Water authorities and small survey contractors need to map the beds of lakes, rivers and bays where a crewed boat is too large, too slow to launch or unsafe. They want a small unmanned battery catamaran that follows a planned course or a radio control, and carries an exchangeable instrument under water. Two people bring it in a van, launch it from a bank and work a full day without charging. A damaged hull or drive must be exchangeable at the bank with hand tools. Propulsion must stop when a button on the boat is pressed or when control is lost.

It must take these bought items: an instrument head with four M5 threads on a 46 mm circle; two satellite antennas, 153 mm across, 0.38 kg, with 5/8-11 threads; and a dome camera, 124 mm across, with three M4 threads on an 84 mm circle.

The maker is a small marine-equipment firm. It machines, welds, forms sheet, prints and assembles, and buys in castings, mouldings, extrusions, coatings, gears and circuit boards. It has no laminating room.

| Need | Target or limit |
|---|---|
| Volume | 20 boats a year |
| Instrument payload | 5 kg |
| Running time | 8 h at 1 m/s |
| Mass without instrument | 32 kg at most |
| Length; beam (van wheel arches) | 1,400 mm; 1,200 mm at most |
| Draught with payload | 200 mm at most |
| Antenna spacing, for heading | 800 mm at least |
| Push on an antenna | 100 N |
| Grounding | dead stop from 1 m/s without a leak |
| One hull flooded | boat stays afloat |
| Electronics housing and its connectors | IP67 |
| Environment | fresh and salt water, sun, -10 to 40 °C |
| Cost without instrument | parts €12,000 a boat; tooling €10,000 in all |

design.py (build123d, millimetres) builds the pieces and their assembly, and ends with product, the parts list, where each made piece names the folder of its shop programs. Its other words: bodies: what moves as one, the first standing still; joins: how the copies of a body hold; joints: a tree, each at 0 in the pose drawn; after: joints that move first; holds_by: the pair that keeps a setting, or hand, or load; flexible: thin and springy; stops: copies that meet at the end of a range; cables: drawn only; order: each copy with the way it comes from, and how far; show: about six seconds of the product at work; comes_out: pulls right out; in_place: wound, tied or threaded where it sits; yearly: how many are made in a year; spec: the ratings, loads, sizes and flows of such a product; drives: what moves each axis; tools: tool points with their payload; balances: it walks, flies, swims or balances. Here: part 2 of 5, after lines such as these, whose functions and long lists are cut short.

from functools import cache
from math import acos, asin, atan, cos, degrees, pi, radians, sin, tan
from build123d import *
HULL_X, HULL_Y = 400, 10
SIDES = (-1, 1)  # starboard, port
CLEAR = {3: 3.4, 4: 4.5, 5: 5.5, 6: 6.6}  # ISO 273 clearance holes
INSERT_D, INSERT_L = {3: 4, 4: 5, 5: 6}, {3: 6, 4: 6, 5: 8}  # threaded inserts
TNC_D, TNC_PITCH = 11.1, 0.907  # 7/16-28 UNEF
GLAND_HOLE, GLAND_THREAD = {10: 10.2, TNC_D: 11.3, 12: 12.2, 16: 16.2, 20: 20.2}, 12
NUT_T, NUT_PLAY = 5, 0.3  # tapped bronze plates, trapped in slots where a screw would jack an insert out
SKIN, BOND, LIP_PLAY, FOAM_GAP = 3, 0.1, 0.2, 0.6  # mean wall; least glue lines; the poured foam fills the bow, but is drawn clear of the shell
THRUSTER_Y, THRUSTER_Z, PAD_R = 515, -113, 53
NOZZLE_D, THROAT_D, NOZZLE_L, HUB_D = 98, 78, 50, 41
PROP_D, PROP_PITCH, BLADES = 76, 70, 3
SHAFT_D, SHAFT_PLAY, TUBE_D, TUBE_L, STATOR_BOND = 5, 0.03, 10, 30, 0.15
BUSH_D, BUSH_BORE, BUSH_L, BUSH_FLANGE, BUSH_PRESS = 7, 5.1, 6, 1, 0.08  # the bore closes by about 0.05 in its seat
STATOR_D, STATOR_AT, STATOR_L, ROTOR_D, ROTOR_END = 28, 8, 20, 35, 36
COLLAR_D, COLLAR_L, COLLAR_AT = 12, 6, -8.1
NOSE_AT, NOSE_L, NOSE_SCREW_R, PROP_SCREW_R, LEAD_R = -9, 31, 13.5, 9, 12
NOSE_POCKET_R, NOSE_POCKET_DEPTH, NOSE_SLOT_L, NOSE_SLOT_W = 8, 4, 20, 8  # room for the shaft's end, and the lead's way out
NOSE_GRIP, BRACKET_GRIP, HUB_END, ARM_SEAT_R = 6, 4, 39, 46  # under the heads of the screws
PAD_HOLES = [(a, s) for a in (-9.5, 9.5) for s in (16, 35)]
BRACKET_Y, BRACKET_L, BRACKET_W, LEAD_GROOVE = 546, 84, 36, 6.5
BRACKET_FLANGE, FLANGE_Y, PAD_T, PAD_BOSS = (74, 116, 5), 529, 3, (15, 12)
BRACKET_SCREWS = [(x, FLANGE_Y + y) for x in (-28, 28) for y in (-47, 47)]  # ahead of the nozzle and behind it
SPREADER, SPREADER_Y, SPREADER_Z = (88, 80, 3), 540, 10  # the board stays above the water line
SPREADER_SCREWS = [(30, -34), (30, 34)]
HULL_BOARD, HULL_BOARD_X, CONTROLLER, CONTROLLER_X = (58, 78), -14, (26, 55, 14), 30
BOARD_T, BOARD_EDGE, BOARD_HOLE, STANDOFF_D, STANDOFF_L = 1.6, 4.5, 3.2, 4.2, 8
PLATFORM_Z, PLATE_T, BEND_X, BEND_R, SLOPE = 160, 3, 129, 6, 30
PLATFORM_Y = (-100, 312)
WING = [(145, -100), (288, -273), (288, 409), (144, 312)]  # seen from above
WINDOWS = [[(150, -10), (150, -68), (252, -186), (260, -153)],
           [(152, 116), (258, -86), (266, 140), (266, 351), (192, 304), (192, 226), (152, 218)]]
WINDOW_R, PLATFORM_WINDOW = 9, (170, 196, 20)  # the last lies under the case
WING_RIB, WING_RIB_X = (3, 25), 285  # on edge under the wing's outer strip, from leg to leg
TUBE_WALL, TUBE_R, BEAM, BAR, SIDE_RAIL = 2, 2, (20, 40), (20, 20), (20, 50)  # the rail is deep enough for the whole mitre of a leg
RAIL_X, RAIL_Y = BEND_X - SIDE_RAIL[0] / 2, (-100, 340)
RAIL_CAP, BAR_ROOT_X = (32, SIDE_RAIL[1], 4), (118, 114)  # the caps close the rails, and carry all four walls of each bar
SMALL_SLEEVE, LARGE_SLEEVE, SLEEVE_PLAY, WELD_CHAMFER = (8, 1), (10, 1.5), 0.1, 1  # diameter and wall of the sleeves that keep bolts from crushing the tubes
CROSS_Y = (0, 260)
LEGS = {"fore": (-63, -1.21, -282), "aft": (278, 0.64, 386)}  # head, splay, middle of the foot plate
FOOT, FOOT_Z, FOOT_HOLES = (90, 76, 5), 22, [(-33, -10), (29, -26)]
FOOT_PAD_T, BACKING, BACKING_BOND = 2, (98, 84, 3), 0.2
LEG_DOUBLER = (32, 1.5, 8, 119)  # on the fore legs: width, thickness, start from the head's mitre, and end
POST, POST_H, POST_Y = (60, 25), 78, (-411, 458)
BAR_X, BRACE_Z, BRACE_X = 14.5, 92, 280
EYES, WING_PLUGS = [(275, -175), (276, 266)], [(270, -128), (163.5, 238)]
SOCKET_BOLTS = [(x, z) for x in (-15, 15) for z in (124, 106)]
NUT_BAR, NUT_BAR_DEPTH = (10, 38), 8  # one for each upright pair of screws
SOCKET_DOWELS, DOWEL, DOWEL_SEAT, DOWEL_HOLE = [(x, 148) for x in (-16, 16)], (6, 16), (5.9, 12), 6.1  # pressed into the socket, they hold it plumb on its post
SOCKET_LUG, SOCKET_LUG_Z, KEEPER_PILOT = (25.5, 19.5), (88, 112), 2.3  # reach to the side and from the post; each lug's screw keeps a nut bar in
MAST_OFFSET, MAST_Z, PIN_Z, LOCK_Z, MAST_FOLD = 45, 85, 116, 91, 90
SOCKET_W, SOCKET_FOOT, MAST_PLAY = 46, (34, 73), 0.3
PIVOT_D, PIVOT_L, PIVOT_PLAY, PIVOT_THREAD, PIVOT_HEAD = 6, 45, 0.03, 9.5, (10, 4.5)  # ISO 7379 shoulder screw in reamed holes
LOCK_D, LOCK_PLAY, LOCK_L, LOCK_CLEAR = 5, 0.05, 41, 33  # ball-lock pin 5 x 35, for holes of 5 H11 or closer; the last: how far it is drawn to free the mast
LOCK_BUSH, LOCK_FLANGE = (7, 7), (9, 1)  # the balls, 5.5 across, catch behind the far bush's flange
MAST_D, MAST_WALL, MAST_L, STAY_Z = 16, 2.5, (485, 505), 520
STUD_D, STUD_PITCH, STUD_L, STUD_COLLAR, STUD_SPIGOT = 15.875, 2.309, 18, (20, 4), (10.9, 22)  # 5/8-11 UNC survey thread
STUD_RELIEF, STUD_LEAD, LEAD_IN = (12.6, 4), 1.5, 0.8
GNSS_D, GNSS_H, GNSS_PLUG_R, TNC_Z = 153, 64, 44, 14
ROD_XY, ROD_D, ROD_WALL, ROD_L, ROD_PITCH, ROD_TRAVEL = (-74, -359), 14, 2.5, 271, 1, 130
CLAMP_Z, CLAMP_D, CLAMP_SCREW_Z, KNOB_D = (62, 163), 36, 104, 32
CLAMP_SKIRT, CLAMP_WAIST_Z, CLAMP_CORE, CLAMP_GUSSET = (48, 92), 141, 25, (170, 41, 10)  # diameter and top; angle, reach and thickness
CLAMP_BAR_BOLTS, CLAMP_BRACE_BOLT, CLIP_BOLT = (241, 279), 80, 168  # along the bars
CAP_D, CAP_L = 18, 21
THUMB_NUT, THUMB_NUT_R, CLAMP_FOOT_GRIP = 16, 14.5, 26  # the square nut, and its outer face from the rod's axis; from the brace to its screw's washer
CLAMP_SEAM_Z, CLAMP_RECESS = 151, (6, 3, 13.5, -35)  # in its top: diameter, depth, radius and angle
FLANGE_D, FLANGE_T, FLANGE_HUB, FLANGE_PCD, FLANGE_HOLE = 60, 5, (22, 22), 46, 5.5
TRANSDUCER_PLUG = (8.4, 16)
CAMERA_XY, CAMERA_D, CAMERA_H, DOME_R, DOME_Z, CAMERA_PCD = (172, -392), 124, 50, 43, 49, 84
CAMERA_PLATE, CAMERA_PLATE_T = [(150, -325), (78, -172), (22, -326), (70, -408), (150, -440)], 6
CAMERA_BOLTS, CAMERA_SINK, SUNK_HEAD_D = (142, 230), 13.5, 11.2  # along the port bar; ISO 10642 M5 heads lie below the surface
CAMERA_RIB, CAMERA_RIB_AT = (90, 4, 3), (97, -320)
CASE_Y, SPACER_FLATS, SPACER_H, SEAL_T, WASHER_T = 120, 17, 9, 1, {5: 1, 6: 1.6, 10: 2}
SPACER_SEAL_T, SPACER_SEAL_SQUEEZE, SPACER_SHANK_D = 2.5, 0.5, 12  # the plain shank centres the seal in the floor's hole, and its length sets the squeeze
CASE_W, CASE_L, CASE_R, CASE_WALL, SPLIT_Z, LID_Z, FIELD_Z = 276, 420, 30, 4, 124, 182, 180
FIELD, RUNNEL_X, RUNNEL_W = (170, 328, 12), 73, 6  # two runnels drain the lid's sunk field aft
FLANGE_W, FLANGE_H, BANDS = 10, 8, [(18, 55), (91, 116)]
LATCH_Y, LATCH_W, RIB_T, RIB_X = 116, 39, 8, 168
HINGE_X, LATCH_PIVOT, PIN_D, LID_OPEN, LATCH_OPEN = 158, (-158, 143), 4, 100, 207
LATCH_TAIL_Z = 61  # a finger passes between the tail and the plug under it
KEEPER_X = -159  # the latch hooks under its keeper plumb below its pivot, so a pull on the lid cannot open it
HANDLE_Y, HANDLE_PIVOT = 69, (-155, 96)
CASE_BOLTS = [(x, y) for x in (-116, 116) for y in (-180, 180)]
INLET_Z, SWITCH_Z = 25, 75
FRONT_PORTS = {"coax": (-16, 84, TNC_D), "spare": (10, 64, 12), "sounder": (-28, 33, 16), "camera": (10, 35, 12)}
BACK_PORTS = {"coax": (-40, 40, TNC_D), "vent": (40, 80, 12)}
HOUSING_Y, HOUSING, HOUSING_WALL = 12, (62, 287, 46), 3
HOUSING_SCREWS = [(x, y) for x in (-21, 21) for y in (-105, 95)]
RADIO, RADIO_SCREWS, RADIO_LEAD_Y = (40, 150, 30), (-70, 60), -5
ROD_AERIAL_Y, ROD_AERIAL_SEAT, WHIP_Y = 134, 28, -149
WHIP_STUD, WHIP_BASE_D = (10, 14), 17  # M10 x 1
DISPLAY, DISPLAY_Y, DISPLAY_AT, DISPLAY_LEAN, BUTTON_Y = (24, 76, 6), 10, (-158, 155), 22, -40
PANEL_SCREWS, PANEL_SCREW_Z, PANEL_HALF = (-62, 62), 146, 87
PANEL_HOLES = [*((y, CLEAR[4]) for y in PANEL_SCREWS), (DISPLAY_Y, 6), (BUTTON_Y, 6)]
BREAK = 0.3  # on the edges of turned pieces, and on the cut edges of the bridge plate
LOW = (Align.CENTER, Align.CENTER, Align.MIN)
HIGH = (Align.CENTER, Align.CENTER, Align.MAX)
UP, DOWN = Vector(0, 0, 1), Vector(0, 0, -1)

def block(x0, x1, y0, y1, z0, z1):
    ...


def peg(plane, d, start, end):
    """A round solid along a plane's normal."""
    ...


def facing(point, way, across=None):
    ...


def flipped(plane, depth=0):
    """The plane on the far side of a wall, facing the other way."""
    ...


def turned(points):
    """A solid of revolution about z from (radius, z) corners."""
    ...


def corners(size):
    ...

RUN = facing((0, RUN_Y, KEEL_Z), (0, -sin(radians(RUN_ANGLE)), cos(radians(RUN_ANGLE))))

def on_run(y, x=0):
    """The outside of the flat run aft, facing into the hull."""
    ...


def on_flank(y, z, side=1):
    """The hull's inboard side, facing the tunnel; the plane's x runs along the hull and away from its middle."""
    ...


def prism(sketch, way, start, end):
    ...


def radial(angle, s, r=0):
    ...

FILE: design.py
def make_nose_cone():
    with BuildPart() as cone:
        with BuildSketch(Plane.XZ):
            with BuildLine():
                EllipticalCenterArc((0, 0), HUB_D / 2, NOSE_L, start_angle=270, arc_size=90)
                Polyline((HUB_D / 2, 0), (NOSE_POCKET_R, 0), (NOSE_POCKET_R, -NOSE_POCKET_DEPTH), (0, -NOSE_POCKET_DEPTH), (0, -NOSE_L))
            make_face()
        revolve(axis=Axis.Z)
        with BuildSketch():  # the pocket opens toward the lead, at the slot's full width
            Rectangle(LEAD_R, NOSE_SLOT_W, align=(Align.MIN, Align.CENTER))
        extrude(amount=-NOSE_POCKET_DEPTH, mode=Mode.SUBTRACT)
        with BuildSketch(Plane.XY.offset(1)):  # the lead's way out
            with Locations((LEAD_R + (NOSE_SLOT_L - NOSE_SLOT_W) / 2, 0)):
                SlotOverall(NOSE_SLOT_L, NOSE_SLOT_W)
        extrude(amount=-NOSE_L, mode=Mode.SUBTRACT)
        for y in (-NOSE_SCREW_R, NOSE_SCREW_R):
            add([peg(Plane((0, y, 0)), CLEAR[3], -10, 1), peg(Plane((0, y, 0)), 6.5, -NOSE_L, -NOSE_GRIP)], mode=Mode.SUBTRACT)
    return cone.part


@cache
def make_propeller_right():
    with BuildPart() as propeller:
        for r, chord, thick in ((HUB_D / 2 - 3, 24, 3.4), (26, 29, 2.8), (33, 29, 2.2), (PROP_D / 2 + 0.5, 20, 1.8)):
            with BuildSketch(radial(0, 25, r)):
                Ellipse(chord / 2, thick / 2, rotation=degrees(atan(PROP_PITCH / (2 * pi * r))) - 90)
        blade = loft(mode=Mode.PRIVATE)
        with PolarLocations(0, BLADES):
            add(blade)
        Cylinder(PROP_D / 2, 2 * NOZZLE_L, mode=Mode.INTERSECT)
        add(peg(Plane.XY, HUB_D, STATOR_AT - 1, HUB_END))
        with Locations(facing((0, 0, STATOR_AT - 1), DOWN)):
            CounterSinkHole(ROTOR_D / 2 + 0.2, ROTOR_D / 2 + 0.2 + LEAD_IN, ROTOR_END - STATOR_AT + 1, 90)
        with Locations((0, PROP_SCREW_R, 0), (0, -PROP_SCREW_R, 0)):
            Hole(CLEAR[3] / 2)
    return propeller.part


def make_propeller_left():
    return mirror(make_propeller_right(), Plane.YZ)


def make_stator():
    with BuildPart() as stator:
        Cylinder(7.5, STATOR_L, align=LOW)
        with Locations((0, 0, STATOR_L / 2)), PolarLocations(9.8, 12):
            Box(5.6, 3.4, STATOR_L)  # coils
        with BuildSketch(Plane.XY.offset(2)):  # pole shoes
            Circle(STATOR_D / 2)
            Circle(STATOR_D / 2 - 1.6, mode=Mode.SUBTRACT)
            with PolarLocations(STATOR_D / 2, 12, start_angle=15):
                Rectangle(5, 1.4, mode=Mode.SUBTRACT)
        extrude(amount=STATOR_L - 4)
        Hole(TUBE_D / 2)
    return stator.part


def make_rotor():
    r, thrust = (SHAFT_D - SHAFT_PLAY) / 2, TUBE_L + BUSH_FLANGE + 0.1
    with BuildPart() as rotor:
        add(turned([(0, COLLAR_AT - 1), (r - 0.4, COLLAR_AT - 1), (r, COLLAR_AT - 0.6), (r, thrust), (5, thrust), (5, thrust + 0.9), (16.2, thrust + 0.9), (16.2, STATOR_AT),
                    (ROTOR_D / 2, STATOR_AT), (ROTOR_D / 2, ROTOR_END), (0, ROTOR_END)]))
        with Locations((0, 0, STATOR_AT + STATOR_L / 2)), PolarLocations(STATOR_D / 2 + 1.5, 14):
            Box(2, 5, STATOR_L - 4)  # magnets
        with Locations((0, PROP_SCREW_R, TUBE_L), (0, -PROP_SCREW_R, TUBE_L)):
            Cylinder(1.5, 10, align=LOW, mode=Mode.SUBTRACT)
        add(block(-5, -2, -5, 5, COLLAR_AT + 1, COLLAR_AT + COLLAR_L - 1), mode=Mode.SUBTRACT)  # flat for the set screw
    return rotor.part


def make_bush():
    with BuildPart() as bush:
        Cylinder(TUBE_D / 2, BUSH_FLANGE, align=HIGH)
        Cylinder((BUSH_D + BUSH_PRESS) / 2, BUSH_L, align=LOW)
        chamfer(bush.edges().sort_by(Axis.Z)[-1], BREAK)
        Hole(BUSH_BORE / 2)
    return bush.part


def make_collar():
    with BuildPart() as collar:
        Cylinder(COLLAR_D / 2, COLLAR_L, align=LOW)
        chamfer(collar.edges().filter_by(GeomType.CIRCLE), BREAK)
        Hole(SHAFT_D / 2)
        add(peg(radial(180, COLLAR_L / 2), 3, 0, COLLAR_D), mode=Mode.SUBTRACT)  # M3
    return collar.part


def make_thruster_bracket():  # screwed to the hull from below
    seat, flange = THRUSTER_Z + PAD_R, flipped(on_run(FLANGE_Y))
    with BuildPart() as bracket:
        with BuildSketch(Plane((0, BRACKET_Y, seat))):
            Ellipse(BRACKET_W / 2, BRACKET_L / 2)
        extrude(amount=40)
        split(bisect_by=RUN, keep=Keep.BOTTOM)
        with BuildSketch(flange):
            RectangleRounded(*BRACKET_FLANGE[:2], 9)
        extrude(amount=BRACKET_FLANGE[2])
        with BuildSketch(flipped(on_run(BRACKET_Y))):  # the lead rises through the flange, and runs aft under cover to the transom
            SlotOverall(BRACKET_L + 30, LEAD_GROOVE, rotation=90)
        extrude(amount=LEAD_GROOVE, mode=Mode.SUBTRACT)
        for x, s in PAD_HOLES:
            foot = Plane((x, THRUSTER_Y + s, seat))
            add([peg(foot, CLEAR[3], 0, BRACKET_GRIP + 1), peg(foot, 6.4, BRACKET_GRIP, 40)], mode=Mode.SUBTRACT)
        add([peg(on_run(y, x), CLEAR[5], -BRACKET_FLANGE[2], 0) for x, y in BRACKET_SCREWS], mode=Mode.SUBTRACT)
    return bracket.part


def make_thruster_pad():  # bonded over the bracket's four holes; its own are blind, so no screw has to seal
    top, bosses = Plane((0, SPREADER_Y, SPREADER_Z)), [on_run(y, x).offset(SKIN) for x, y in BRACKET_SCREWS]
    with BuildPart() as pad:
        with BuildSketch(top):  # walls and pillars under the heat spreader
            with GridLocations(2 * SPREADER_SCREWS[0][0], 0, 2, 1):
                Rectangle(PAD_T, 2 * SPREADER_SCREWS[1][1])
            Rectangle(2 * SPREADER_SCREWS[0][0], PAD_T)
            with Locations(*SPREADER_SCREWS):
                Circle(5.5)
        extrude(amount=-80)
        split(bisect_by=RUN.offset(SKIN))
        with BuildSketch(on_run(FLANGE_Y).offset(SKIN)):
            RectangleRounded(BRACKET_FLANGE[0] + 8, BRACKET_FLANGE[1] + 2, 10)
        extrude(amount=PAD_T)
        add([peg(boss, PAD_BOSS[0], 0, PAD_BOSS[1]) for boss in bosses])
        add([peg(boss, INSERT_D[5], 0, INSERT_L[5] + 1) for boss in bosses], mode=Mode.SUBTRACT)
        add([peg(Plane((x, SPREADER_Y + y, SPREADER_Z)), INSERT_D[4], -8, 0) for x, y in SPREADER_SCREWS], mode=Mode.SUBTRACT)
    return pad.part


def make_heat_spreader():
    with BuildPart() as plate:
        with BuildSketch():
            RectangleRounded(*SPREADER[:2], 5)
            with Locations(*SPREADER_SCREWS):
                Circle(CLEAR[4] / 2, mode=Mode.SUBTRACT)
            with Locations(*((HULL_BOARD_X + x, y) for x, y in corners(HULL_BOARD))):
                Circle(STANDOFF_D / 2, mode=Mode.SUBTRACT)
        extrude(amount=SPREADER[2])
    return plate.part


def board(size):
    with BuildPart() as pcb:
        with BuildSketch():
            Rectangle(*size)
            with Locations(*corners(size)):
                Circle(BOARD_HOLE / 2, mode=Mode.SUBTRACT)
        extrude(amount=BOARD_T)
    return pcb.part


def make_hull_board():
    return board(HULL_BOARD)


def make_speed_controller():
    with BuildPart() as unit:
        Box(*CONTROLLER, align=LOW)
        with Locations((0, 0, CONTROLLER[2])), GridLocations(4.4, 0, 5, 1):
            Box(2.2, CONTROLLER[1] - 14, 6, mode=Mode.SUBTRACT)
    return unit.part


# ---------------------------------------------------------------- bridge (welded; laid out in the boat's coordinates, but each tube is drawn along its own z)

TUBE_TOP = PLATFORM_Z - PLATE_T
BAR_Z = TUBE_TOP - BAR[1] / 2
WING_START = (BEND_R + PLATE_T) * tan(radians(SLOPE / 2))


def on_wing(x, y, side=1, depth=0):
    """The wing's top face at a place seen from above; the plane's x runs down the slope."""
    s, c = sin(radians(SLOPE)), cos(radians(SLOPE))
    return facing((side * x, y, PLATFORM_Z - (x - BEND_X) * s / c), (side * s, 0, c), (side * c, 0, -s)).offset(-depth)


def wing_outline():
    """The wing laid flat: x from the end of the bend down the slope."""
    flat = lambda points: [((x - BEND_X) / cos(radians(SLOPE)) - WING_START, y) for x, y in points]
    with BuildSketch() as wing:
        Polygon((0, PLATFORM_Y[1]), (0, PLATFORM_Y[0]), *flat(WING), align=None)
        fillet(wing.vertices().group_by(Axis.X)[-1], 3)
        for window in WINDOWS:
            with BuildSketch(mode=Mode.SUBTRACT) as opening:
                Polygon(*flat(window), align=None)
                fillet(opening.vertices(), WINDOW_R)
        for places, d in ((EYES, CLEAR[6]), (WING_PLUGS, 16.3)):
            with Locations(*flat(places)):
                Circle(d / 2, mode=Mode.SUBTRACT)
    return wing.sketch


def make_bridge_plate():
    flat_x, wing = BEND_X - WING_START, wing_outline().face()
    edge = Plane(on_wing(BEND_X + WING_START * cos(radians(SLOPE)), 0).location)
    with BuildPart() as plate:
        add(block(0, flat_x, *PLATFORM_Y, TUBE_TOP, PLATFORM_Z))
        revolve(plate.faces().sort_by(Axis.X)[-1], Axis((flat_x, 0, TUBE_TOP - BEND_R), (0, 1, 0)), SLOPE)
        add(Solid.extrude(edge.location * wing, edge.z_dir * -PLATE_T))
        mirror(about=Plane.YZ)
        with BuildSketch(Plane((0, sum(CROSS_Y) / 2, TUBE_TOP))):
            RectangleRounded(*PLATFORM_WINDOW)
        extrude(amount=PLATE_T, mode=Mode.SUBTRACT)
        add([peg(Plane((x, CASE_Y + y, TUBE_TOP)), CLEAR[6], -1, 5) for x, y in CASE_BOLTS], mode=Mode.SUBTRACT)
        flats = plate.faces().sort_by(SortBy.AREA)[-6:]  # platform and wings, above and below
        bends = plate.faces().filter_by(GeomType.CYLINDER).sort_by(SortBy.AREA)[-4:]
        rims = [rim for face in (*flats, *bends) for rim in face.edges()]
        chamfer([rim for rim in rims if rims.count(rim) == 1], BREAK)  # every cut edge is broken, for hands, cables and the coat
    return plate.part


def foot_plane(leg, side, out):
    """A plane in the stack on the hull's side, so far out from the shell."""
    plane = on_flank(LEGS[leg][2], FOOT_Z, side).offset(out)
    way = plane.z_dir if plane.y_dir.Z > 0 else -plane.z_dir
    return Plane(plane.origin + Vector(side * HULL_X, HULL_Y, 0), x_dir=plane.x_dir, z_dir=way)


FOOT_FACE = FOOT_PAD_T + FOOT[2]


ACROSS, THROUGH, VENT_HOLE, VENT_AT = (1, 0, 0), (0, 1, 0), 4, 40


def member(section, start, end, up, start_cut=None, end_cut=None, holes=(), vent=None):
    """A sawn tube: its frame (z along it, y toward up), length, the two cuts, cross holes for sleeves as (place, way, size),
    and the wall in which a closed tube has a hole near its end, to vent the weld and to drain it."""
    start, end = Vector(start), Vector(end)
    along = (end - start).normalized()
    frame = Plane(start, x_dir=Vector(up).cross(along), z_dir=along)
    own = lambda v: Vector(Vector(v).dot(frame.x_dir), Vector(v).dot(frame.y_dir), Vector(v).dot(along))
    cuts = [own(cut or along) for cut in (start_cut, end_cut)]
    return {"section": section, "frame": frame, "length": (end - start).length, "cuts": [c / c.Z for c in cuts], "holes": holes, "vent": vent}


def leg(name, side):
    head, splay, _ = LEGS[name]
    line = lambda x: on_wing(x, head + splay * (x - BEND_X), side, PLATE_T + BEAM[1] / 2).origin
    axis, foot = Axis(line(BEND_X), line(HULL_X) - line(BEND_X)), foot_plane(name, side, FOOT_FACE)
    return member(BEAM, axis.intersect(Plane.YZ.offset(side * BEND_X)), axis.intersect(foot), on_wing(BEND_X, 0, side).z_dir, (1, 0, 0), foot.z_dir, vent=(0, -1, 0))


def brace(side, holes=()):
    fore = leg("fore", side)["frame"]
    forward = fore.x_dir if fore.x_dir.Y < 0 else -fore.x_dir
    landing = fore.origin + fore.z_dir * (side * BRACE_X - fore.origin.X) / fore.z_dir.X + forward * BEAM[0] / 2
    return member(BAR, (side * POST[0] / 2, POST_Y[0], BRACE_Z), landing, UP, (1, 0, 0), forward, holes, (0, -1, 0))


def bar(end, side, holes=(), vent=None):
    out = SIDES[end]
    return member(BAR, (side * BAR_ROOT_X[end], RAIL_Y[end] + out * RAIL_CAP[2], BAR_Z), (side * BAR_X, POST_Y[end] - out * POST[1] / 2, BAR_Z), UP, (0, 1, 0), (0, 1, 0), holes, vent)


def wing_rib():
    wing = on_wing(WING_RIB_X, 0, 1, PLATE_T + WING_RIB[1] / 2)
    cheeks = []
    for name, toward in zip(LEGS, (1, -1)):
        frame = leg(name, 1)["frame"]
        way = frame.x_dir if frame.x_dir.Y * toward > 0 else -frame.x_dir
        cheeks.append(facing(frame.origin + way * BEAM[0] / 2, way))
    return member(WING_RIB, *(Axis(wing.origin, (0, 1, 0)).intersect(cheek) for cheek in cheeks), wing.z_dir, *(cheek.z_dir for cheek in cheeks))


SMALL_BORE, LARGE_BORE = SMALL_SLEEVE[0] + SLEEVE_PLAY, LARGE_SLEEVE[0] + SLEEVE_PLAY
MEMBERS = {
    "Side rail": member(SIDE_RAIL, *((RAIL_X, y, TUBE_TOP - SIDE_RAIL[1] / 2) for y in RAIL_Y), UP,
                        holes=[((RAIL_X - x, 0, CASE_Y + y - RAIL_Y[0]), THROUGH, LARGE_BORE) for x, y in CASE_BOLTS if x > 0]),
    "Cross tube": member(BEAM, *((side * (RAIL_X - SIDE_RAIL[0] / 2), CROSS_Y[0], TUBE_TOP - BEAM[1] / 2) for side in SIDES), UP, vent=(0, -1, 0)),
    **{f"{name.title()} leg {word}": leg(name, side) for name in LEGS for side, word in zip(SIDES, ("starboard", "port"))},
    "Bowsprit bar starboard": bar(0, -1, [*(((0, 0, s), THROUGH, SMALL_BORE) for s in CLAMP_BAR_BOLTS), ((0, 0, CLIP_BOLT), ACROSS, SMALL_BORE)]),
    "Bowsprit bar port": bar(0, 1, [((0, 0, s), THROUGH, SMALL_BORE) for s in CAMERA_BOLTS]),
    "Brace starboard": brace(-1, [((0, 0, CLAMP_BRACE_BOLT), ACROSS, SMALL_BORE)]),
    "Brace port": brace(1),
    "Stern bar": bar(1, 1, vent=ACROSS),
    "Wing rib": wing_rib(),
    "Post": member(POST, (0, POST_Y[0], TUBE_TOP - POST_H), (0, POST_Y[0], TUBE_TOP), (0, 1, 0), holes=[((x, 0, z - TUBE_TOP + POST_H), THROUGH, LARGE_BORE) for x, z in SOCKET_BOLTS]),
}


def tube(name):
    m = MEMBERS[name]
    w, h = m["section"]
    with BuildPart() as piece:
        with BuildSketch(Plane.XY.offset(-80)):
            if m["section"] == WING_RIB:  # flat bar
                Rectangle(w, h)
            else:
                RectangleRounded(w, h, TUBE_R)
                Rectangle(w - 2 * TUBE_WALL, h - 2 * TUBE_WALL, mode=Mode.SUBTRACT)
        extrude(amount=m["length"] + 160)
        split(bisect_by=facing((0, 0, 0), m["cuts"][0]))
        split(bisect_by=facing((0, 0, m["length"]), m["cuts"][1]), keep=Keep.BOTTOM)
        for at, way, d in m["holes"]:  # the chamfers take the sleeve's welds, which are dressed flush
            with Locations(*(facing(Vector(at) + Vector(way) * s * (w if way[0] else h) / 2, Vector(way) * s) for s in SIDES)):
                CounterSinkHole(d / 2, d / 2 + WELD_CHAMFER, 2 * TUBE_WALL, 90)
        if m["vent"]:
            add(peg(facing((0, 0, m["length"] - VENT_AT), m["vent"]), VENT_HOLE, 0, h), mode=Mode.SUBTRACT)
    return piece.part


def make_side_rail():
    return tube("Side rail")


def make_cross_tube():
    return tube("Cross tube")


def make_fore_leg_starboard():
    return tube("Fore leg starboard")


def make_fore_leg_port():
    return tube("Fore leg port")


def make_aft_leg_starboard():
    return tube("Aft leg starboard")


def make_aft_leg_port():
    return tube("Aft leg port")


def make_bowsprit_bar_starboard():
    return tube("Bowsprit bar starboard")


def make_bowsprit_bar_port():
    return tube("Bowsprit bar port")


def make_brace_starboard():
    return tube("Brace starboard")


def make_brace_port():
    return tube("Brace port")


def make_stern_bar():
    return tube("Stern bar")


def dowel_mouths():
    """In the wall of a post that carries the mast socket."""
    return [facing((x, -POST[1] / 2, z - TUBE_TOP + POST_H), THROUGH) for x, z in SOCKET_DOWELS]


def make_post():
    bare = tube("Post")
    with BuildPart() as post:
        add(bare)
        add([peg(mouth, DOWEL_HOLE, 0, TUBE_WALL) for mouth in dowel_mouths()], mode=Mode.SUBTRACT)
    return post.part


def make_wing_rib():
    return tube("Wing rib")


def make_rail_cap():  # with a hole that vents the weld and drains the rail
    with BuildPart() as cap:
        with BuildSketch():
            RectangleRounded(*RAIL_CAP[:2], TUBE_R)
            with Locations((0, TUBE_WALL + VENT_HOLE - RAIL_CAP[1] / 2)):
                Circle(VENT_HOLE / 2, mode=Mode.SUBTRACT)
        extrude(amount=RAIL_CAP[2])
    return cap.part


SLEEVES = {"Rail sleeve": (*LARGE_SLEEVE, SIDE_RAIL[1]), "Post sleeve": (LARGE_SLEEVE[0], (LARGE_SLEEVE[0] - CLEAR[5]) / 2, POST[1]), "Bar sleeve": (*SMALL_SLEEVE, BAR[0])}


def sleeve(name):
    d, wall, length = SLEEVES[name]
    with BuildPart() as piece:
        Cylinder(d / 2, length, align=LOW)
        Hole(d / 2 - wall)
    return piece.part


def make_rail_sleeve():
    return sleeve("Rail sleeve")


def make_post_sleeve():
    return sleeve("Post sleeve")


def make_bar_sleeve():
    return sleeve("Bar sleeve")


def on_member(name, distance, toward):
    """The face of a tube that looks toward a direction, so far along it."""
    m = MEMBERS[name]
    f = m["frame"]
    way, half = max(((s * v, size / 2) for v, size in zip((f.x_dir, f.y_dir), m["section"]) for s in SIDES), key=lambda o: o[0].dot(Vector(toward)))
    return Plane(f.origin + f.z_dir * distance + way * half, x_dir=f.z_dir, z_dir=way)


DOUBLER_SEAT = on_member("Fore leg starboard", 0, (0, -1, 0))


def make_leg_doubler():  # turned over, it fits the other leg
    width, thickness, start, end = LEG_DOUBLER
    head = lambda v: round(start - (BEND_X + DOUBLER_SEAT.origin.X + v * DOUBLER_SEAT.y_dir.X) / DOUBLER_SEAT.x_dir.X)
    with BuildPart() as doubler:
        with BuildSketch():
            Polygon((head(-width / 2), -width / 2), (end, -width / 2), (end, width / 2), (head(width / 2), width / 2), align=None)
            fillet(vertices(), 2)
        extrude(amount=thickness / 2, both=True)
    return doubler.part


NUT_BAR_Z = sum(z for _, z in SOCKET_BOLTS) / len(SOCKET_BOLTS)
NUT_BARS = [facing((x, -POST[1] / 2 - NUT_BAR_DEPTH, NUT_BAR_Z), (0, -1, 0)) for x, _ in SOCKET_BOLTS[::2]]
NUT_BAR_HOLES = [(0, z - NUT_BAR_Z) for _, z in SOCKET_BOLTS[:2]]
KEEPERS = [facing((s * SOCKET_LUG[0], -POST[1] / 2 - NUT_BAR_DEPTH - NUT_T / 2, NUT_BAR_Z - NUT_BAR[1] / 2 - 1.7), (s, 0, 0)) for s in SIDES]
LOCK_FACES = [facing((s * SOCKET_FOOT[0] / 2, -MAST_OFFSET, LOCK_Z), (s, 0, 0), UP) for s in SIDES]
PIVOT_SEAT = facing((SOCKET_W / 2 - PIVOT_L, -MAST_OFFSET, PIN_Z), (-1, 0, 0))


def nut_plate(size, holes):
    with BuildPart() as plate:
        with BuildSketch():
            RectangleRounded(*size, 1)
            with Locations(*holes):
                Circle(2.5, mode=Mode.SUBTRACT)  # M5
        extrude(amount=NUT_T)
    return plate.part


def make_nut_bar():
    return nut_plate(NUT_BAR, NUT_BAR_HOLES)


def make_thumb_nut():
    return nut_plate((THUMB_NUT, THUMB_NUT), [(0, 0)])


def make_mast_socket():  # its origin is on the post's axis; the mast stands toward -y, and folds that way once the lock pin is drawn
    back, front, bore = -POST[1] / 2, -MAST_OFFSET - 19, MAST_D + MAST_PLAY
    mast, floor = Plane((0, -MAST_OFFSET, 0)), MAST_Z - 2
    with BuildPart() as socket:
        with BuildSketch(Plane.YZ):
            Polygon((back, 96), (back, 171), (back - 22, 175), (front, 146), (front, 96), align=None)
            fillet(vertices().filter_by(lambda v: v.Y > 100 and v.X < back - 1), 5)
        extrude(amount=SOCKET_W / 2, both=True)
        chamfer(socket.faces().filter_by(Axis.X).edges().filter_by(lambda e: e.center().Y < back - 1 and e.center().Z > 97), 4.5)
        add(peg(mast, *SOCKET_FOOT, 97))
        add(block(-SOCKET_LUG[0], SOCKET_LUG[0], back - SOCKET_LUG[1], back, *SOCKET_LUG_Z))
        add(peg(mast, bore, floor, 200), mode=Mode.SUBTRACT)
        add(peg(mast, 5, 0, floor), mode=Mode.SUBTRACT)  # drain
        with BuildSketch(Plane.XZ.offset(MAST_OFFSET)):  # the open front, in which the folded mast lies
            with Locations((0, PIN_Z + 50)):
                SlotCenterToCenter(100, bore, rotation=90)
        extrude(amount=30, mode=Mode.SUBTRACT)
        with BuildSketch(Plane.XZ.offset(MAST_OFFSET)):  # the way for the mast's tail
            with Locations((0, floor)):
                Rectangle(bore, PIN_Z - floor, align=(Align.CENTER, Align.MIN))
            with Locations((0, PIN_Z)):
                Circle(bore / 2)
        extrude(amount=-MAST_OFFSET, mode=Mode.SUBTRACT)
        add([peg(PIVOT_SEAT, PIVOT_D, -PIVOT_L, 0), peg(PIVOT_SEAT, PIVOT_HEAD[0] + 1, 0, SOCKET_W), peg(LOCK_FACES[0], LOCK_BUSH[0], -SOCKET_FOOT[0], 0)], mode=Mode.SUBTRACT)
        add([peg(face, LOCK_FLANGE[0] + 2 * NUT_PLAY, -LOCK_FLANGE[1], 1) for face in LOCK_FACES], mode=Mode.SUBTRACT)
        half = [size / 2 + NUT_PLAY for size in NUT_BAR]
        add([bar.location * block(-half[0], half[0], -2 * half[1], half[1], 0, NUT_T + 2 * NUT_PLAY) for bar in NUT_BARS], mode=Mode.SUBTRACT)  # slots, open below
        add([peg(keeper, KEEPER_PILOT, -10, 0) for keeper in KEEPERS], mode=Mode.SUBTRACT)
        add([peg(facing((x, back, z), (0, -1, 0)), CLEAR[5], 0, NUT_BAR_DEPTH + NUT_T + 4) for x, z in SOCKET_BOLTS], mode=Mode.SUBTRACT)
        with Locations(*(facing((x, back, z), THROUGH) for x, z in SOCKET_DOWELS)):
            Hole(DOWEL_SEAT[0] / 2, DOWEL_SEAT[1])
    return socket.part


def make_lock_bush():
    with BuildPart() as bush:
        Cylinder(LOCK_FLANGE[0] / 2, LOCK_FLANGE[1], align=HIGH)
        Cylinder((LOCK_BUSH[0] + BUSH_PRESS) / 2, LOCK_BUSH[1], align=LOW)
        chamfer(bush.edges().sort_by(Axis.Z)[-1], BREAK)
        Hole(LOCK_D / 2)
    return bush.part


def make_lock_pin():
    r = (LOCK_D - LOCK_PLAY) / 2
    with BuildPart() as pin:
        add(turned([(0, -LOCK_L), (r - LEAD_IN, -LOCK_L), (r, LEAD_IN - LOCK_L), (r, 0), (4.5, 0), (4.5, 7), (5.5, 8), (5.5, 25), (4.5, 26), (0, 26)]))
        with Locations((13, 0, 17.5), (13, 0, 23.5)):
            Torus(13, 0.8)  # double wire ring
    return pin.part


def make_mast_bolt():
    with BuildPart() as bolt:
        add(screw(5, PIVOT_L + PIVOT_THREAD, *PIVOT_HEAD, 3))
        Cylinder((PIVOT_D - PIVOT_PLAY) / 2, PIVOT_L, align=HIGH)
    return bolt.part


MAST_BORES, STAY_HOLE = [(PIN_Z, PIVOT_D), (LOCK_Z, LOCK_D)], 3.5  # the bores are reamed


def mast(length):
    with BuildPart() as piece:
        with BuildSketch():
            Circle(MAST_D / 2)
            Circle(MAST_D / 2 - MAST_WALL, mode=Mode.SUBTRACT)
        extrude(amount=length)
        add([peg(facing((0, 0, z - MAST_Z), (1, 0, 0)), d, -MAST_D, MAST_D) for z, d in (*MAST_BORES, (STAY_Z, STAY_HOLE))], mode=Mode.SUBTRACT)
    return piece.part


def make_fore_mast():
    return mast(MAST_L[0])


def make_aft_mast():
    return mast(MAST_L[1])


def make_mast_stud():
    top = STUD_COLLAR[1] + STUD_L
    with BuildPart() as stud:
        Cylinder(STUD_SPIGOT[0] / 2, STUD_SPIGOT[1], align=HIGH)
        Cylinder(STUD_COLLAR[0] / 2, STUD_COLLAR[1], align=LOW)
        Cylinder(STUD_D / 2, top, align=LOW)
        chamfer(stud.edges().sort_by(Axis.Z)[-1], STUD_LEAD)
        chamfer(stud.edges().sort_by(Axis.Z)[0], LEAD_IN)
        with BuildSketch(Plane.XY.offset(STUD_COLLAR[1])):  # thread relief
            Circle(STUD_D)
            Circle(STUD_RELIEF[0] / 2, mode=Mode.SUBTRACT)
        extrude(amount=STUD_RELIEF[1], mode=Mode.SUBTRACT)
    return stud.part


def make_gnss_antenna():
    r = GNSS_D / 2
    with BuildPart() as antenna:
        with BuildSketch(Plane.XZ):
            with BuildLine():
                Polyline((0, GNSS_H), (0, STUD_L + 3), (STUD_D / 2, STUD_L + 3), (STUD_D / 2, 0), (17, 0))
                Spline((17, 0), (29, 8), (38, 20))
                Polyline((38, 20), (54, 20), (r - 6, 27), (r - 1, 32), (r - 1, 33), (r, 33), (r, 37), (r - 3, 42))
                TangentArc((0, GNSS_H), (r - 3, 42), tangent=(1, 0))
            make_face()
        revolve(axis=Axis.Z)
        add(peg(Plane((GNSS_PLUG_R, 0, 0)), TNC_D, TNC_Z, 24))
    return antenna.part


def make_coax_plug():
    with BuildPart() as plug:
        add(turned([(0, 0), (TNC_D / 2, 0), (TNC_D / 2, -5), (7, -5), (7, 8), (5.5, 9), (5.5, 19), (3.5, 22), (0, 22)]))
    return plug.part


ROD = Plane((*ROD_XY, 0))
ROD_TOP = CLAMP_Z[1] + CAP_L - 3
ROD_FOOT = ROD_TOP - ROD_L
KNOB_WAY, KNOB_SEAT_R = Vector(0.4, 0.92).normalized(), 23
CLAMP_SEAT = facing(ROD.origin + UP * CLAMP_SCREW_Z + KNOB_WAY * KNOB_SEAT_R, KNOB_WAY)
THUMB_NUT_SEAT = CLAMP_SEAT.offset(THUMB_NUT_R - NUT_T - KNOB_SEAT_R)
CLAMP_BOLTS, CLAMP_FOOT = [on_member("Bowsprit bar starboard", s, UP) for s in CLAMP_BAR_BOLTS], on_member("Brace starboard", CLAMP_BRACE_BOLT, (0, 1, 0))
CLAMP_LIP = CLAMP_Z[1] - TUBE_TOP

def make_rod_clamp():
    saddle, foot = on_member("Bowsprit bar starboard", sum(CLAMP_BAR_BOLTS) / 2, (-1, 0, 0)), CLAMP_FOOT
    lower = MEMBERS["Brace starboard"]["frame"]
    side_of = lambda angle, out: Plane(ROD.location * Rot(0, 0, angle) * Plane.YZ.offset(out).location)
    with BuildPart() as clamp:
        r, (skirt_d, skirt_z), (angle, reach, thickness) = CLAMP_D / 2, CLAMP_SKIRT, CLAMP_GUSSET
        add(ROD.location * turned([(0, CLAMP_Z[0]), (skirt_d / 2, CLAMP_Z[0]), (skirt_d / 2, skirt_z), (r, CLAMP_WAIST_Z), (r, CLAMP_Z[1]), (0, CLAMP_Z[1])]))
        add(peg(ROD, CLAMP_D + 2, CLAMP_Z[1] - 6, CLAMP_Z[1] - 1))
        add(ROD.location * ring(CLAMP_D - 1.2, CLAMP_D + 2, CLAMP_SEAM_Z, CLAMP_SEAM_Z + 1), mode=Mode.SUBTRACT)
        with BuildSketch(side_of(angle - 90, 0)):
            Polygon((0, CLAMP_Z[0] + 6), (reach, CLAMP_Z[0] + 6), (reach, skirt_z), (r - 1.5, CLAMP_WAIST_Z), (0, CLAMP_WAIST_Z), align=None)
        extrude(amount=thickness / 2, both=True)
        with BuildSketch(side_of(222, CLAMP_CORE / 2)):  # pockets
            Polygon((-11, skirt_z + 5), (11, skirt_z + 5), (0, CLAMP_WAIST_Z + 6), align=None)
            fillet(vertices(), 2.5)
        with BuildSketch(side_of(285, CLAMP_CORE / 2)), Locations((0, (skirt_z + CLAMP_WAIST_Z) / 2 + 3)):
            SlotOverall(CLAMP_WAIST_Z - skirt_z - 4, 9, rotation=90)
        extrude(amount=skirt_d / 2, mode=Mode.SUBTRACT)
        with BuildSketch(saddle):  # the arm that lies on the bowsprit bar
            RectangleRounded(56, 24, 3)
        with BuildSketch(saddle.offset(13)):
            RectangleRounded(54, 24, 3)
        with BuildSketch(Plane(ROD.origin + UP * (BAR_Z - 14), x_dir=saddle.x_dir, z_dir=saddle.z_dir)):
            RectangleRounded(20, 46, 3)
        loft(ruled=True)
        with BuildSketch(facing(saddle.origin + UP * BAR[1] / 2, UP, saddle.x_dir)):  # its lip, bolted down on the bar
            RectangleRounded(56, 2 * BAR[0], 5)
        extrude(amount=CLAMP_LIP)
        with BuildSketch(foot):  # the foot that lies on the brace
            with Locations((-14, 0)):
                RectangleRounded(48, 24, 3)
        extrude(amount=15)
        add(lower.location * block(-BAR[0] / 2, BAR[0], -BAR[1] / 2 - 4, BAR[1] / 2 + 0.4, 0, 150), mode=Mode.SUBTRACT)  # deep enough to slide on level
        add(peg(CLAMP_SEAT, 16, -8, 0))
        with Locations(Plane(ROD.origin + UP * CLAMP_Z[1]), facing(ROD.origin + UP * CLAMP_Z[0], DOWN)):
            CounterSinkHole(ROD_D / 2 + 0.2, ROD_D / 2 + 0.2 + LEAD_IN, sum(CLAMP_Z) / 3, 90)
        with Locations(ROD.offset(CLAMP_Z[1])), PolarLocations(CLAMP_RECESS[2], 2, CLAMP_RECESS[3]):
            Hole(CLAMP_RECESS[0] / 2, CLAMP_RECESS[1])
        half = THUMB_NUT / 2 + NUT_PLAY  # the nut slides in from the side, and bears on the wall between it and the knob
        add(THUMB_NUT_SEAT.location * block(-skirt_d / 2, half, -half, half, -2 * NUT_PLAY, NUT_T), mode=Mode.SUBTRACT)
        add([peg(CLAMP_SEAT, CLEAR[5], -KNOB_SEAT_R, 1), *(peg(bolt, CLEAR[5], 0, CLAMP_LIP) for bolt in CLAMP_BOLTS)], mode=Mode.SUBTRACT)
        add([peg(foot, CLEAR[5], 0, CLAMP_FOOT_GRIP), peg(foot, 13, CLAMP_FOOT_GRIP, skirt_d)], mode=Mode.SUBTRACT)
    return clamp.part


def make_instrument_rod():  # M14 x 1 at both ends
    with BuildPart() as rod:
        with BuildSketch():
            Circle(ROD_D / 2)
            Circle(ROD_D / 2 - ROD_WALL, mode=Mode.SUBTRACT)
        extrude(amount=ROD_L)
        chamfer(rod.edges().filter_by(GeomType.CIRCLE).filter_by(lambda e: e.radius > ROD_D / 2 - 0.1), LEAD_IN)
    return rod.part


def make_rod_cap():  # M14 x 1
    with BuildPart() as cap:
        Cylinder(CAP_D / 2, CAP_L, align=LOW)
        chamfer(cap.edges().sort_by(Axis.Z)[-1], LEAD_IN)
        Hole(ROD_D / 2)
    return cap.part


def make_rod_grommet():
    with BuildPart() as grommet:
        Cylinder(ROD_D / 2 - ROD_WALL + 0.1, 8, align=HIGH)
        Cylinder(ROD_D / 2 - 1, 6, align=LOW)
        chamfer(grommet.edges().sort_by(Axis.Z)[-1], 1.5)
        Hole(3)
    return grommet.part


def make_rod_flange():  # M14 x 1
    with BuildPart() as flange:
        Cylinder(FLANGE_D / 2, FLANGE_T, align=LOW)
        Cylinder(FLANGE_HUB[0] / 2, FLANGE_HUB[1], align=LOW)
        chamfer(flange.edges().filter_by(GeomType.CIRCLE).filter_by(lambda e: e.radius > FLANGE_PCD / 2 or e.center().Z > FLANGE_T + 1), BREAK)
        Hole(ROD_D / 2)
        with PolarLocations(FLANGE_PCD / 2, 4, start_angle=45):
            Hole(FLANGE_HOLE / 2)
    return flange.part


def make_transducer():
    with BuildPart() as head:
        Cylinder(FLANGE_D / 2 + 2, 42, align=HIGH)
        fillet(head.edges().sort_by(Axis.Z)[0], 8)
        with PolarLocations(FLANGE_PCD / 2, 4, start_angle=45):
            Hole(2.5, 12)
        add(peg(Plane.XY, TRANSDUCER_PLUG[0], 0, TRANSDUCER_PLUG[1]))  # its plug stands in the rod's bore, so the cable stays when the head is changed
    return head.part


def camera_screws():
    return [(CAMERA_XY[0] + CAMERA_PCD / 2 * cos(radians(a)), CAMERA_XY[1] + CAMERA_PCD / 2 * sin(radians(a))) for a in (30, 150, 270)]


CAMERA_BOLT_SEATS = [on_member("Bowsprit bar port", s, UP).offset(CAMERA_PLATE_T) for s in CAMERA_BOLTS]


def make_camera_plate():
    with BuildPart() as plate:
        with BuildSketch():
            Polygon(*CAMERA_PLATE, align=None)
            fillet(vertices().filter_by(lambda v: v.X < 100), 8)
            with Locations(CAMERA_XY):
                Circle(CAMERA_D / 2)
            with Locations(*camera_screws()):
                Circle(CLEAR[4] / 2, mode=Mode.SUBTRACT)
        extrude(amount=CAMERA_PLATE_T)
        with Locations(*((seat.origin.X, seat.origin.Y, CAMERA_PLATE_T) for seat in CAMERA_BOLT_SEATS)):
            CounterSinkHole(CLEAR[5] / 2, CAMERA_SINK / 2, counter_sink_angle=90)
    return plate.part


def make_camera_rib():
    with BuildPart() as rib:
        Box(*CAMERA_RIB, align=LOW)
    return rib.part


# ---------------------------------------------------------------- dome camera (bought

CAMERA_LEAD = facing((-0.8 * 57, 0.6 * 57, 26), (-0.8, 0.6, 0))


def make_camera_body():
    r = CAMERA_D / 2
    with BuildPart() as body:
        with BuildSketch(Plane.XZ):
            with BuildLine():
                Polyline((r - 9, 12), (r - 9, 8), (0, 8), (0, 0), (r, 0), (r, 10), (r - 0.8, 10.5), (r, 11))
                RadiusArc((r, 11), (DOME_R + 3, CAMERA_H), -62)
                Polyline((DOME_R + 3, CAMERA_H), (DOME_R, CAMERA_H), (DOME_R, CAMERA_H - 4), (DOME_R - 2, CAMERA_H - 4), (DOME_R - 2, CAMERA_H - 6), (DOME_R + 1, CAMERA_H - 6))
                RadiusArc((DOME_R + 1, CAMERA_H - 6), (r - 9, 12), 80)
            make_face()
        revolve(axis=Axis.Z)
        add([peg(Plane((x - CAMERA_XY[0], y - CAMERA_XY[1], 0)), 4, 0, 7) for x, y in camera_screws()], mode=Mode.SUBTRACT)
        with PolarLocations(r - 3.5, 3, start_angle=220), Locations((0, 0, 24)):
            Cylinder(3, CAMERA_H, align=LOW, mode=Mode.SUBTRACT)  # wells of the cover's screws
        add(peg(CAMERA_LEAD, 11, -2, 7))
    return body.part


def make_camera_dome():
    with BuildPart() as dome:
        with BuildSketch(Plane.XZ):
            with BuildLine():
                for r in (DOME_R, DOME_R - 2):
                    CenterArc((0, DOME_Z), r, 0, 90)
                Line((0, DOME_Z + DOME_R), (0, DOME_Z + DOME_R - 2))
                Polyline((DOME_R, DOME_Z), (DOME_R, CAMERA_H - 4), (DOME_R - 2, CAMERA_H - 4), (DOME_R - 2, DOME_Z))
            make_face()
        revolve(axis=Axis.Z)
    return dome.part


TILT_Z = DOME_Z + 6


def make_pan_motor():
    with BuildPart() as motor:
        add(turned([(0, 8), (17.5, 8), (17.5, 24), (5, 24), (5, 26), (3, 26), (3, 16), (0, 16)]))
    return motor.part


def make_camera_yoke():
    with BuildPart() as yoke:
        add([peg(Plane.XY, 5.94, 17, 27), peg(Plane.XY, 52, 26, 29)])
        with BuildSketch(Plane.YZ.offset(18)):
            with Locations((0, (TILT_Z + 28) / 2)):
                Rectangle(18, TILT_Z - 28)
            with Locations((0, TILT_Z)):
                Circle(9)
        cheek = extrude(amount=3)
        mirror(cheek, Plane.YZ)
        add(peg(facing((0, 0, TILT_Z), (1, 0, 0)), 5, -30, 30), mode=Mode.SUBTRACT)
    return yoke.part


def make_tilt_motor():
    axle = facing((0, 0, TILT_Z), (1, 0, 0))
    with BuildPart() as motor:
        add(peg(axle, 20, 21, 34))
        add(peg(axle, 5, 21, 28), mode=Mode.SUBTRACT)
    return motor.part


def make_camera_head():
    lens = facing((0, 0, TILT_Z), (0, -1, 0))
    with BuildPart() as head:
        add(peg(facing((0, 0, TILT_Z), (1, 0, 0)), 44, -17.9, 17.9))
        fillet(head.edges().filter_by(GeomType.CIRCLE), 6)
        add([peg(facing((0, 0, TILT_Z), (1, 0, 0)), 4.94, -21, 27), peg(lens, 24, 0, 31)])
        add(peg(lens, 17, 28, 32), mode=Mode.SUBTRACT)
    return head.part


# ---------------------------------------------------------------- hard case: bought; its holes and runnels are cut at assembly, but drawn in the bought pieces

def side_wall(side, y, z):
    return facing((side * CASE_W / 2, y, z), (side, 0, 0), (0, 0, -1))


def end_wall(end, x, z):
    return facing((x, end * CASE_L / 2, z), (0, end, 0))


def case_body(grow, z0, z1, round_end, radius):
    with BuildPart() as body:
        with BuildSketch(Plane.XY.offset(z0)):
            RectangleRounded(CASE_W + 2 * grow, CASE_L + 2 * grow, CASE_R + grow)
        extrude(amount=z1 - z0)
        fillet(body.edges().group_by(Axis.Z)[round_end], radius)
    return body.part


def band_zones(z0, z1, reach):
    return [block(*sorted((s * a, s * b)), *sorted((e * (CASE_L / 2 - reach), e * CASE_L)), z0, z1) for a, b in BANDS for s in SIDES for e in SIDES]


RIBS = [s * LATCH_Y + t * (LATCH_W + 1 + RIB_T) / 2 for s in SIDES for t in SIDES]
HINGE = facing((HINGE_X, 0, SPLIT_Z), (0, 1, 0))
LATCH_AXIS = facing((LATCH_PIVOT[0], 0, LATCH_PIVOT[1]), (0, 1, 0))
HANDLE_AXIS = facing((HANDLE_PIVOT[0], 0, HANDLE_PIVOT[1]), (0, 1, 0))
EYELET = facing((-153, 0, 12), (0, 1, 0))
CASE_PORTS = [*((side_wall(s, e * LATCH_Y, INLET_Z), 16) for s in SIDES for e in SIDES), (side_wall(-1, 0, SWITCH_Z), 16),
              *((end_wall(-1, x, z), d) for x, z, d in FRONT_PORTS.values()), *((end_wall(1, x, z), d) for x, z, d in BACK_PORTS.values())]


def rib(points, rounds, places, thickness=RIB_T):
    """Upright ribs of one outline, drawn in x and z; rounds: corner and radius."""
    with BuildSketch(Plane.XZ) as outline:
        Polygon(*points, align=None)
        for k, radius in rounds:
            fillet(outline.vertices().sort_by_distance(Vector(*points[k]))[0], radius)
    return [prism(outline.sketch, (0, 1, 0), y - thickness / 2, y + thickness / 2) for y in places]


def padlock_lugs(z0, z1):
    lugs = []
    for end in SIDES:
        with BuildPart() as lug:
            with BuildSketch(Plane((-149, end * (RIBS[-1] + 8), z0))):
                RectangleRounded(28, 20, 4)
                with Locations((-6, 2 * end)):
                    Circle(3, mode=Mode.SUBTRACT)
            extrude(amount=z1 - z0)
        lugs.append(lug.part)
    return lugs


def make_case_base():
    wall = CASE_W / 2
    pads = [peg(plane, 2.6 * d, -1, 3) for plane, d in CASE_PORTS[5:]]
    bands = (case_body(2, -2, SPLIT_Z - 2, 0, 14) & Compound(band_zones(-3, SPLIT_Z, 16))).cut(*pads)
    outer, flange = case_body(0, 0, SPLIT_Z, 0, 12), case_body(FLANGE_W, SPLIT_Z - FLANGE_H, SPLIT_Z, -1, 1.5)
    ribs = [*rib([(20 - wall, -2), (20 - wall, SPLIT_Z), (-RIB_X, SPLIT_Z), (-RIB_X, -2)], [(3, 20)], RIBS),
            *rib([(wall - 20, -2), (RIB_X - 2, -2), (RIB_X - 2, SPLIT_Z), (wall - 20, SPLIT_Z)], [(1, 20)], RIBS),
            *rib([(-wall, 66), (-wall, SPLIT_Z), (-162, SPLIT_Z), (-162, 84)], [(3, 10)], (11 - HANDLE_Y, HANDLE_Y - 11), 7),
            *rib([(2 - wall, 68), (2 - wall, SPLIT_Z - 2), (-151, SPLIT_Z - 2), (-151, SPLIT_Z - FLANGE_H)], [], [end * (RIBS[-1] + 16) for end in SIDES], 4)]  # gussets under the padlock lugs
    room, lugs = case_body(-CASE_WALL, CASE_WALL, SPLIT_Z + 1, 0, 12 - CASE_WALL), padlock_lugs(SPLIT_Z - FLANGE_H, SPLIT_Z)
    with BuildPart() as base:
        add([outer, flange, *bands.solids(), *ribs])
        add([peg(HINGE, 16, y - RIB_T / 2, y + RIB_T / 2) for y in RIBS])
        add([block(wall, HINGE_X - 3, y - LATCH_W / 2 - 1, y + LATCH_W / 2 + 1, SPLIT_Z - 18, SPLIT_Z - 9) for y in (-LATCH_Y, LATCH_Y)])  # the lid's stops
        add([block(KEEPER_X, -wall, y - LATCH_W / 2 - 1, y + LATCH_W / 2 + 1, SPLIT_Z - FLANGE_H, SPLIT_Z) for y in (-LATCH_Y, LATCH_Y)])  # keepers
        with BuildSketch(Plane.YZ.offset(-158)):  # sill under the handle, blended into the ribs
            with Locations((0, 1)):
                Rectangle(2 * PANEL_HALF + 4, 17, align=(Align.CENTER, Align.MIN))
            with Locations((0, 8)):
                RectangleRounded(2 * PANEL_HALF + 2, 40, 10, align=(Align.CENTER, Align.MIN), mode=Mode.SUBTRACT)
        extrude(amount=168 - wall)
        add(block(-118, -79, -CASE_L / 2 - 9, 5 - CASE_L / 2, 48, SPLIT_Z - FLANGE_H + 1))  # card pocket
        add(block(-98, -95, -CASE_L / 2 - 10, -CASE_L / 2 - 4, 64, SPLIT_Z - FLANGE_H), mode=Mode.SUBTRACT)
        add(block(-wall - 1.5, -wall + 1, -38, 42, 96, 112))  # name plate
        add(lugs)
        add(room, mode=Mode.SUBTRACT)
        add([peg(facing((-RIB_X - 22, 0, 100), (0, 1, 0)), 50, y - RIB_T, y + RIB_T) for y in RIBS], mode=Mode.SUBTRACT)  # finger scallops beside the latches
        add(peg(facing((-153, RIBS[0], 85), (0, 1, 0)), 3, -RIB_T, RIB_T), mode=Mode.SUBTRACT)  # for a seal wire
        add([peg(HINGE, PIN_D, -200, 200), peg(HANDLE_AXIS, 5, -80, 80), peg(EYELET, 9, -150, -130)], mode=Mode.SUBTRACT)
        add([*(peg(plane, GLAND_HOLE[d], -CASE_WALL, 3) for plane, d in CASE_PORTS), *(peg(Plane((x, y, 0)), GLAND_HOLE[SPACER_SHANK_D], -3, 6) for x, y in CASE_BOLTS)], mode=Mode.SUBTRACT)
    return base.part


def seal_ring(width, z0, z1):
    with BuildPart() as ring:
        with BuildSketch(Plane.XY.offset(z0)):
            RectangleRounded(CASE_W + 4 + width, CASE_L + 4 + width, CASE_R + 2 + width / 2)
            RectangleRounded(CASE_W + 4 - width, CASE_L + 4 - width, CASE_R + 2 - width / 2, mode=Mode.SUBTRACT)
        extrude(amount=z1 - z0)
    return ring.part


@cache
def lid_body(grow=0):
    return case_body(grow, SPLIT_Z, LID_Z + grow, -1, 20 + grow)


LID_HOLES = [*((x, HOUSING_Y + y, CLEAR[4]) for x, y in HOUSING_SCREWS), *((0, y, CLEAR[4]) for y in RADIO_SCREWS), (0, RADIO_LEAD_Y, 14), (0, WHIP_Y, GLAND_HOLE[WHIP_STUD[0]])]


def make_case_lid():
    wall = CASE_W / 2
    bands = lid_body(2) & Compound(band_zones(SPLIT_Z + 2, 200, 42))
    flange, room = case_body(FLANGE_W, SPLIT_Z, SPLIT_Z + FLANGE_H + 1, -1, 5), case_body(-CASE_WALL, SPLIT_Z - 1, FIELD_Z - CASE_WALL, -1, 14)
    ribs = [*rib([(-96, SPLIT_Z + 0.5), (-96, LID_Z - 1), (-112, LID_Z + 5), (-RIB_X, LID_Z + 5), (-RIB_X, SPLIT_Z + 0.5)], [(3, 42)], RIBS),
            *rib([(96, SPLIT_Z + 1), (wall + 8, SPLIT_Z + 1), (wall + 8, LID_Z + 5), (112, LID_Z + 5), (96, LID_Z - 1)], [(2, 28)], RIBS)]
    tail = Pos(HINGE_X, 0, SPLIT_Z) * Rot(0, 90 - LID_OPEN, 0) * block(0, 15, -LATCH_W / 2, LATCH_W / 2, -3, 3)
    knuckle = peg(HINGE, 14, -LATCH_W / 2, LATCH_W / 2).fuse(tail, block(wall, HINGE_X, -LATCH_W / 2, LATCH_W / 2, SPLIT_Z + 0.5, SPLIT_Z + 6))
    groove, lugs = seal_ring(6, SPLIT_Z - 1, SPLIT_Z + 3.2), padlock_lugs(SPLIT_Z + 0.5, SPLIT_Z + FLANGE_H)
    with BuildPart() as lid:
        add([lid_body(), flange, *bands.solids(), *ribs, *lugs])
        with Locations((0, -LATCH_Y, 0), (0, LATCH_Y, 0)):
            add(knuckle)
        with BuildSketch(Plane.XY.offset(FIELD_Z)):
            RectangleRounded(*FIELD)
            with Locations(*((s * RUNNEL_X, CASE_L / 2) for s in SIDES)):
                Rectangle(RUNNEL_W, CASE_L - FIELD[1] + 2 * FIELD[2])
        extrude(amount=10, mode=Mode.SUBTRACT)
        add([room, groove, peg(HINGE, PIN_D + 0.2, -200, 200), peg(LATCH_AXIS, PIN_D, -200, 200)], mode=Mode.SUBTRACT)
        add([peg(Plane((x, y, FIELD_Z)), d, -CASE_WALL, 5) for x, y, d in LID_HOLES], mode=Mode.SUBTRACT)
        add([peg(side_wall(-1, y, PANEL_SCREW_Z), d, -6, 1) for y, d in PANEL_HOLES], mode=Mode.SUBTRACT)
    return lid.part


def make_case_seal():
    return seal_ring(4, SPLIT_Z - 0.8, SPLIT_Z + 3.2)


def make_case_latch():
    x, z, under = *LATCH_PIVOT, SPLIT_Z - FLANGE_H
    with BuildPart() as latch:
        with BuildSketch(Plane.XZ):
            Polygon((x - 7, z), (x - 7, 104), (x - 5, 102), (x - 5, 100), (x - 8, 98), (x - 8, LATCH_TAIL_Z + 14), (x - 5, LATCH_TAIL_Z), (x - 1, LATCH_TAIL_Z), (KEEPER_X, under - 14), (x + 13, under - 5.5),
                    (x + 13, under - 2.2), (x + 2.5, under), (KEEPER_X, under), (KEEPER_X, z), align=None)  # the hook's tip has a lead-in ramp
            with Locations((x, z)):
                Circle(7)
                Circle(PIN_D / 2 + 0.1, mode=Mode.SUBTRACT)
        extrude(amount=LATCH_W / 2, both=True)
    return latch.part


def make_case_handle():
    x, z = HANDLE_PIVOT
    with BuildPart() as handle:
        with BuildSketch(Plane.YZ.offset(x - 7)):
            with Locations((0, (z + 20) / 2)):
                RectangleRounded(2 * HANDLE_Y + 14, z - 6, 6)
            with Locations((0, 83)):
                RectangleRounded(2 * HANDLE_Y - 14, 100, 6, mode=Mode.SUBTRACT)
        extrude(amount=14)
        with BuildSketch(Plane.YZ.offset(x - 10)):  # the soft grip, with an arched top
            with BuildLine():
                Polyline((9 - HANDLE_Y, 35), (9 - HANDLE_Y, 11), (HANDLE_Y - 9, 11), (HANDLE_Y - 9, 35))
                ThreePointArc((HANDLE_Y - 9, 35), (0, 45), (9 - HANDLE_Y, 35))
            make_face()
            fillet(vertices(), 6)
        extrude(amount=20)
        with Locations((x - 10, 0, 24)), GridLocations(0, 19, 1, 6):
            Box(8, 5, 16, mode=Mode.SUBTRACT)
        add([peg(HANDLE_AXIS, 5, *sorted((s * (HANDLE_Y - 14), s * HANDLE_Y))) for s in SIDES])
    return handle.part


PIN_L = LATCH_W + 1 + 2 * RIB_T


def make_case_pin():
    with BuildPart() as pin:
        Cylinder(PIN_D / 2, PIN_L)
        chamfer(pin.edges().filter_by(GeomType.CIRCLE), 0.4)
    return pin.part


def make_lock_eyelet():
    with BuildPart() as eyelet:
        add(turned([(3, -RIB_T), (4.5, -RIB_T), (4.5, 0), (6.5, 0), (6.5, 1.2), (3, 1.2)]))
    return eyelet.part


def on_panel(y):
    return facing((DISPLAY_AT[0], y, DISPLAY_AT[1]), (-cos(radians(DISPLAY_LEAN)), 0, sin(radians(DISPLAY_LEAN))), UP)
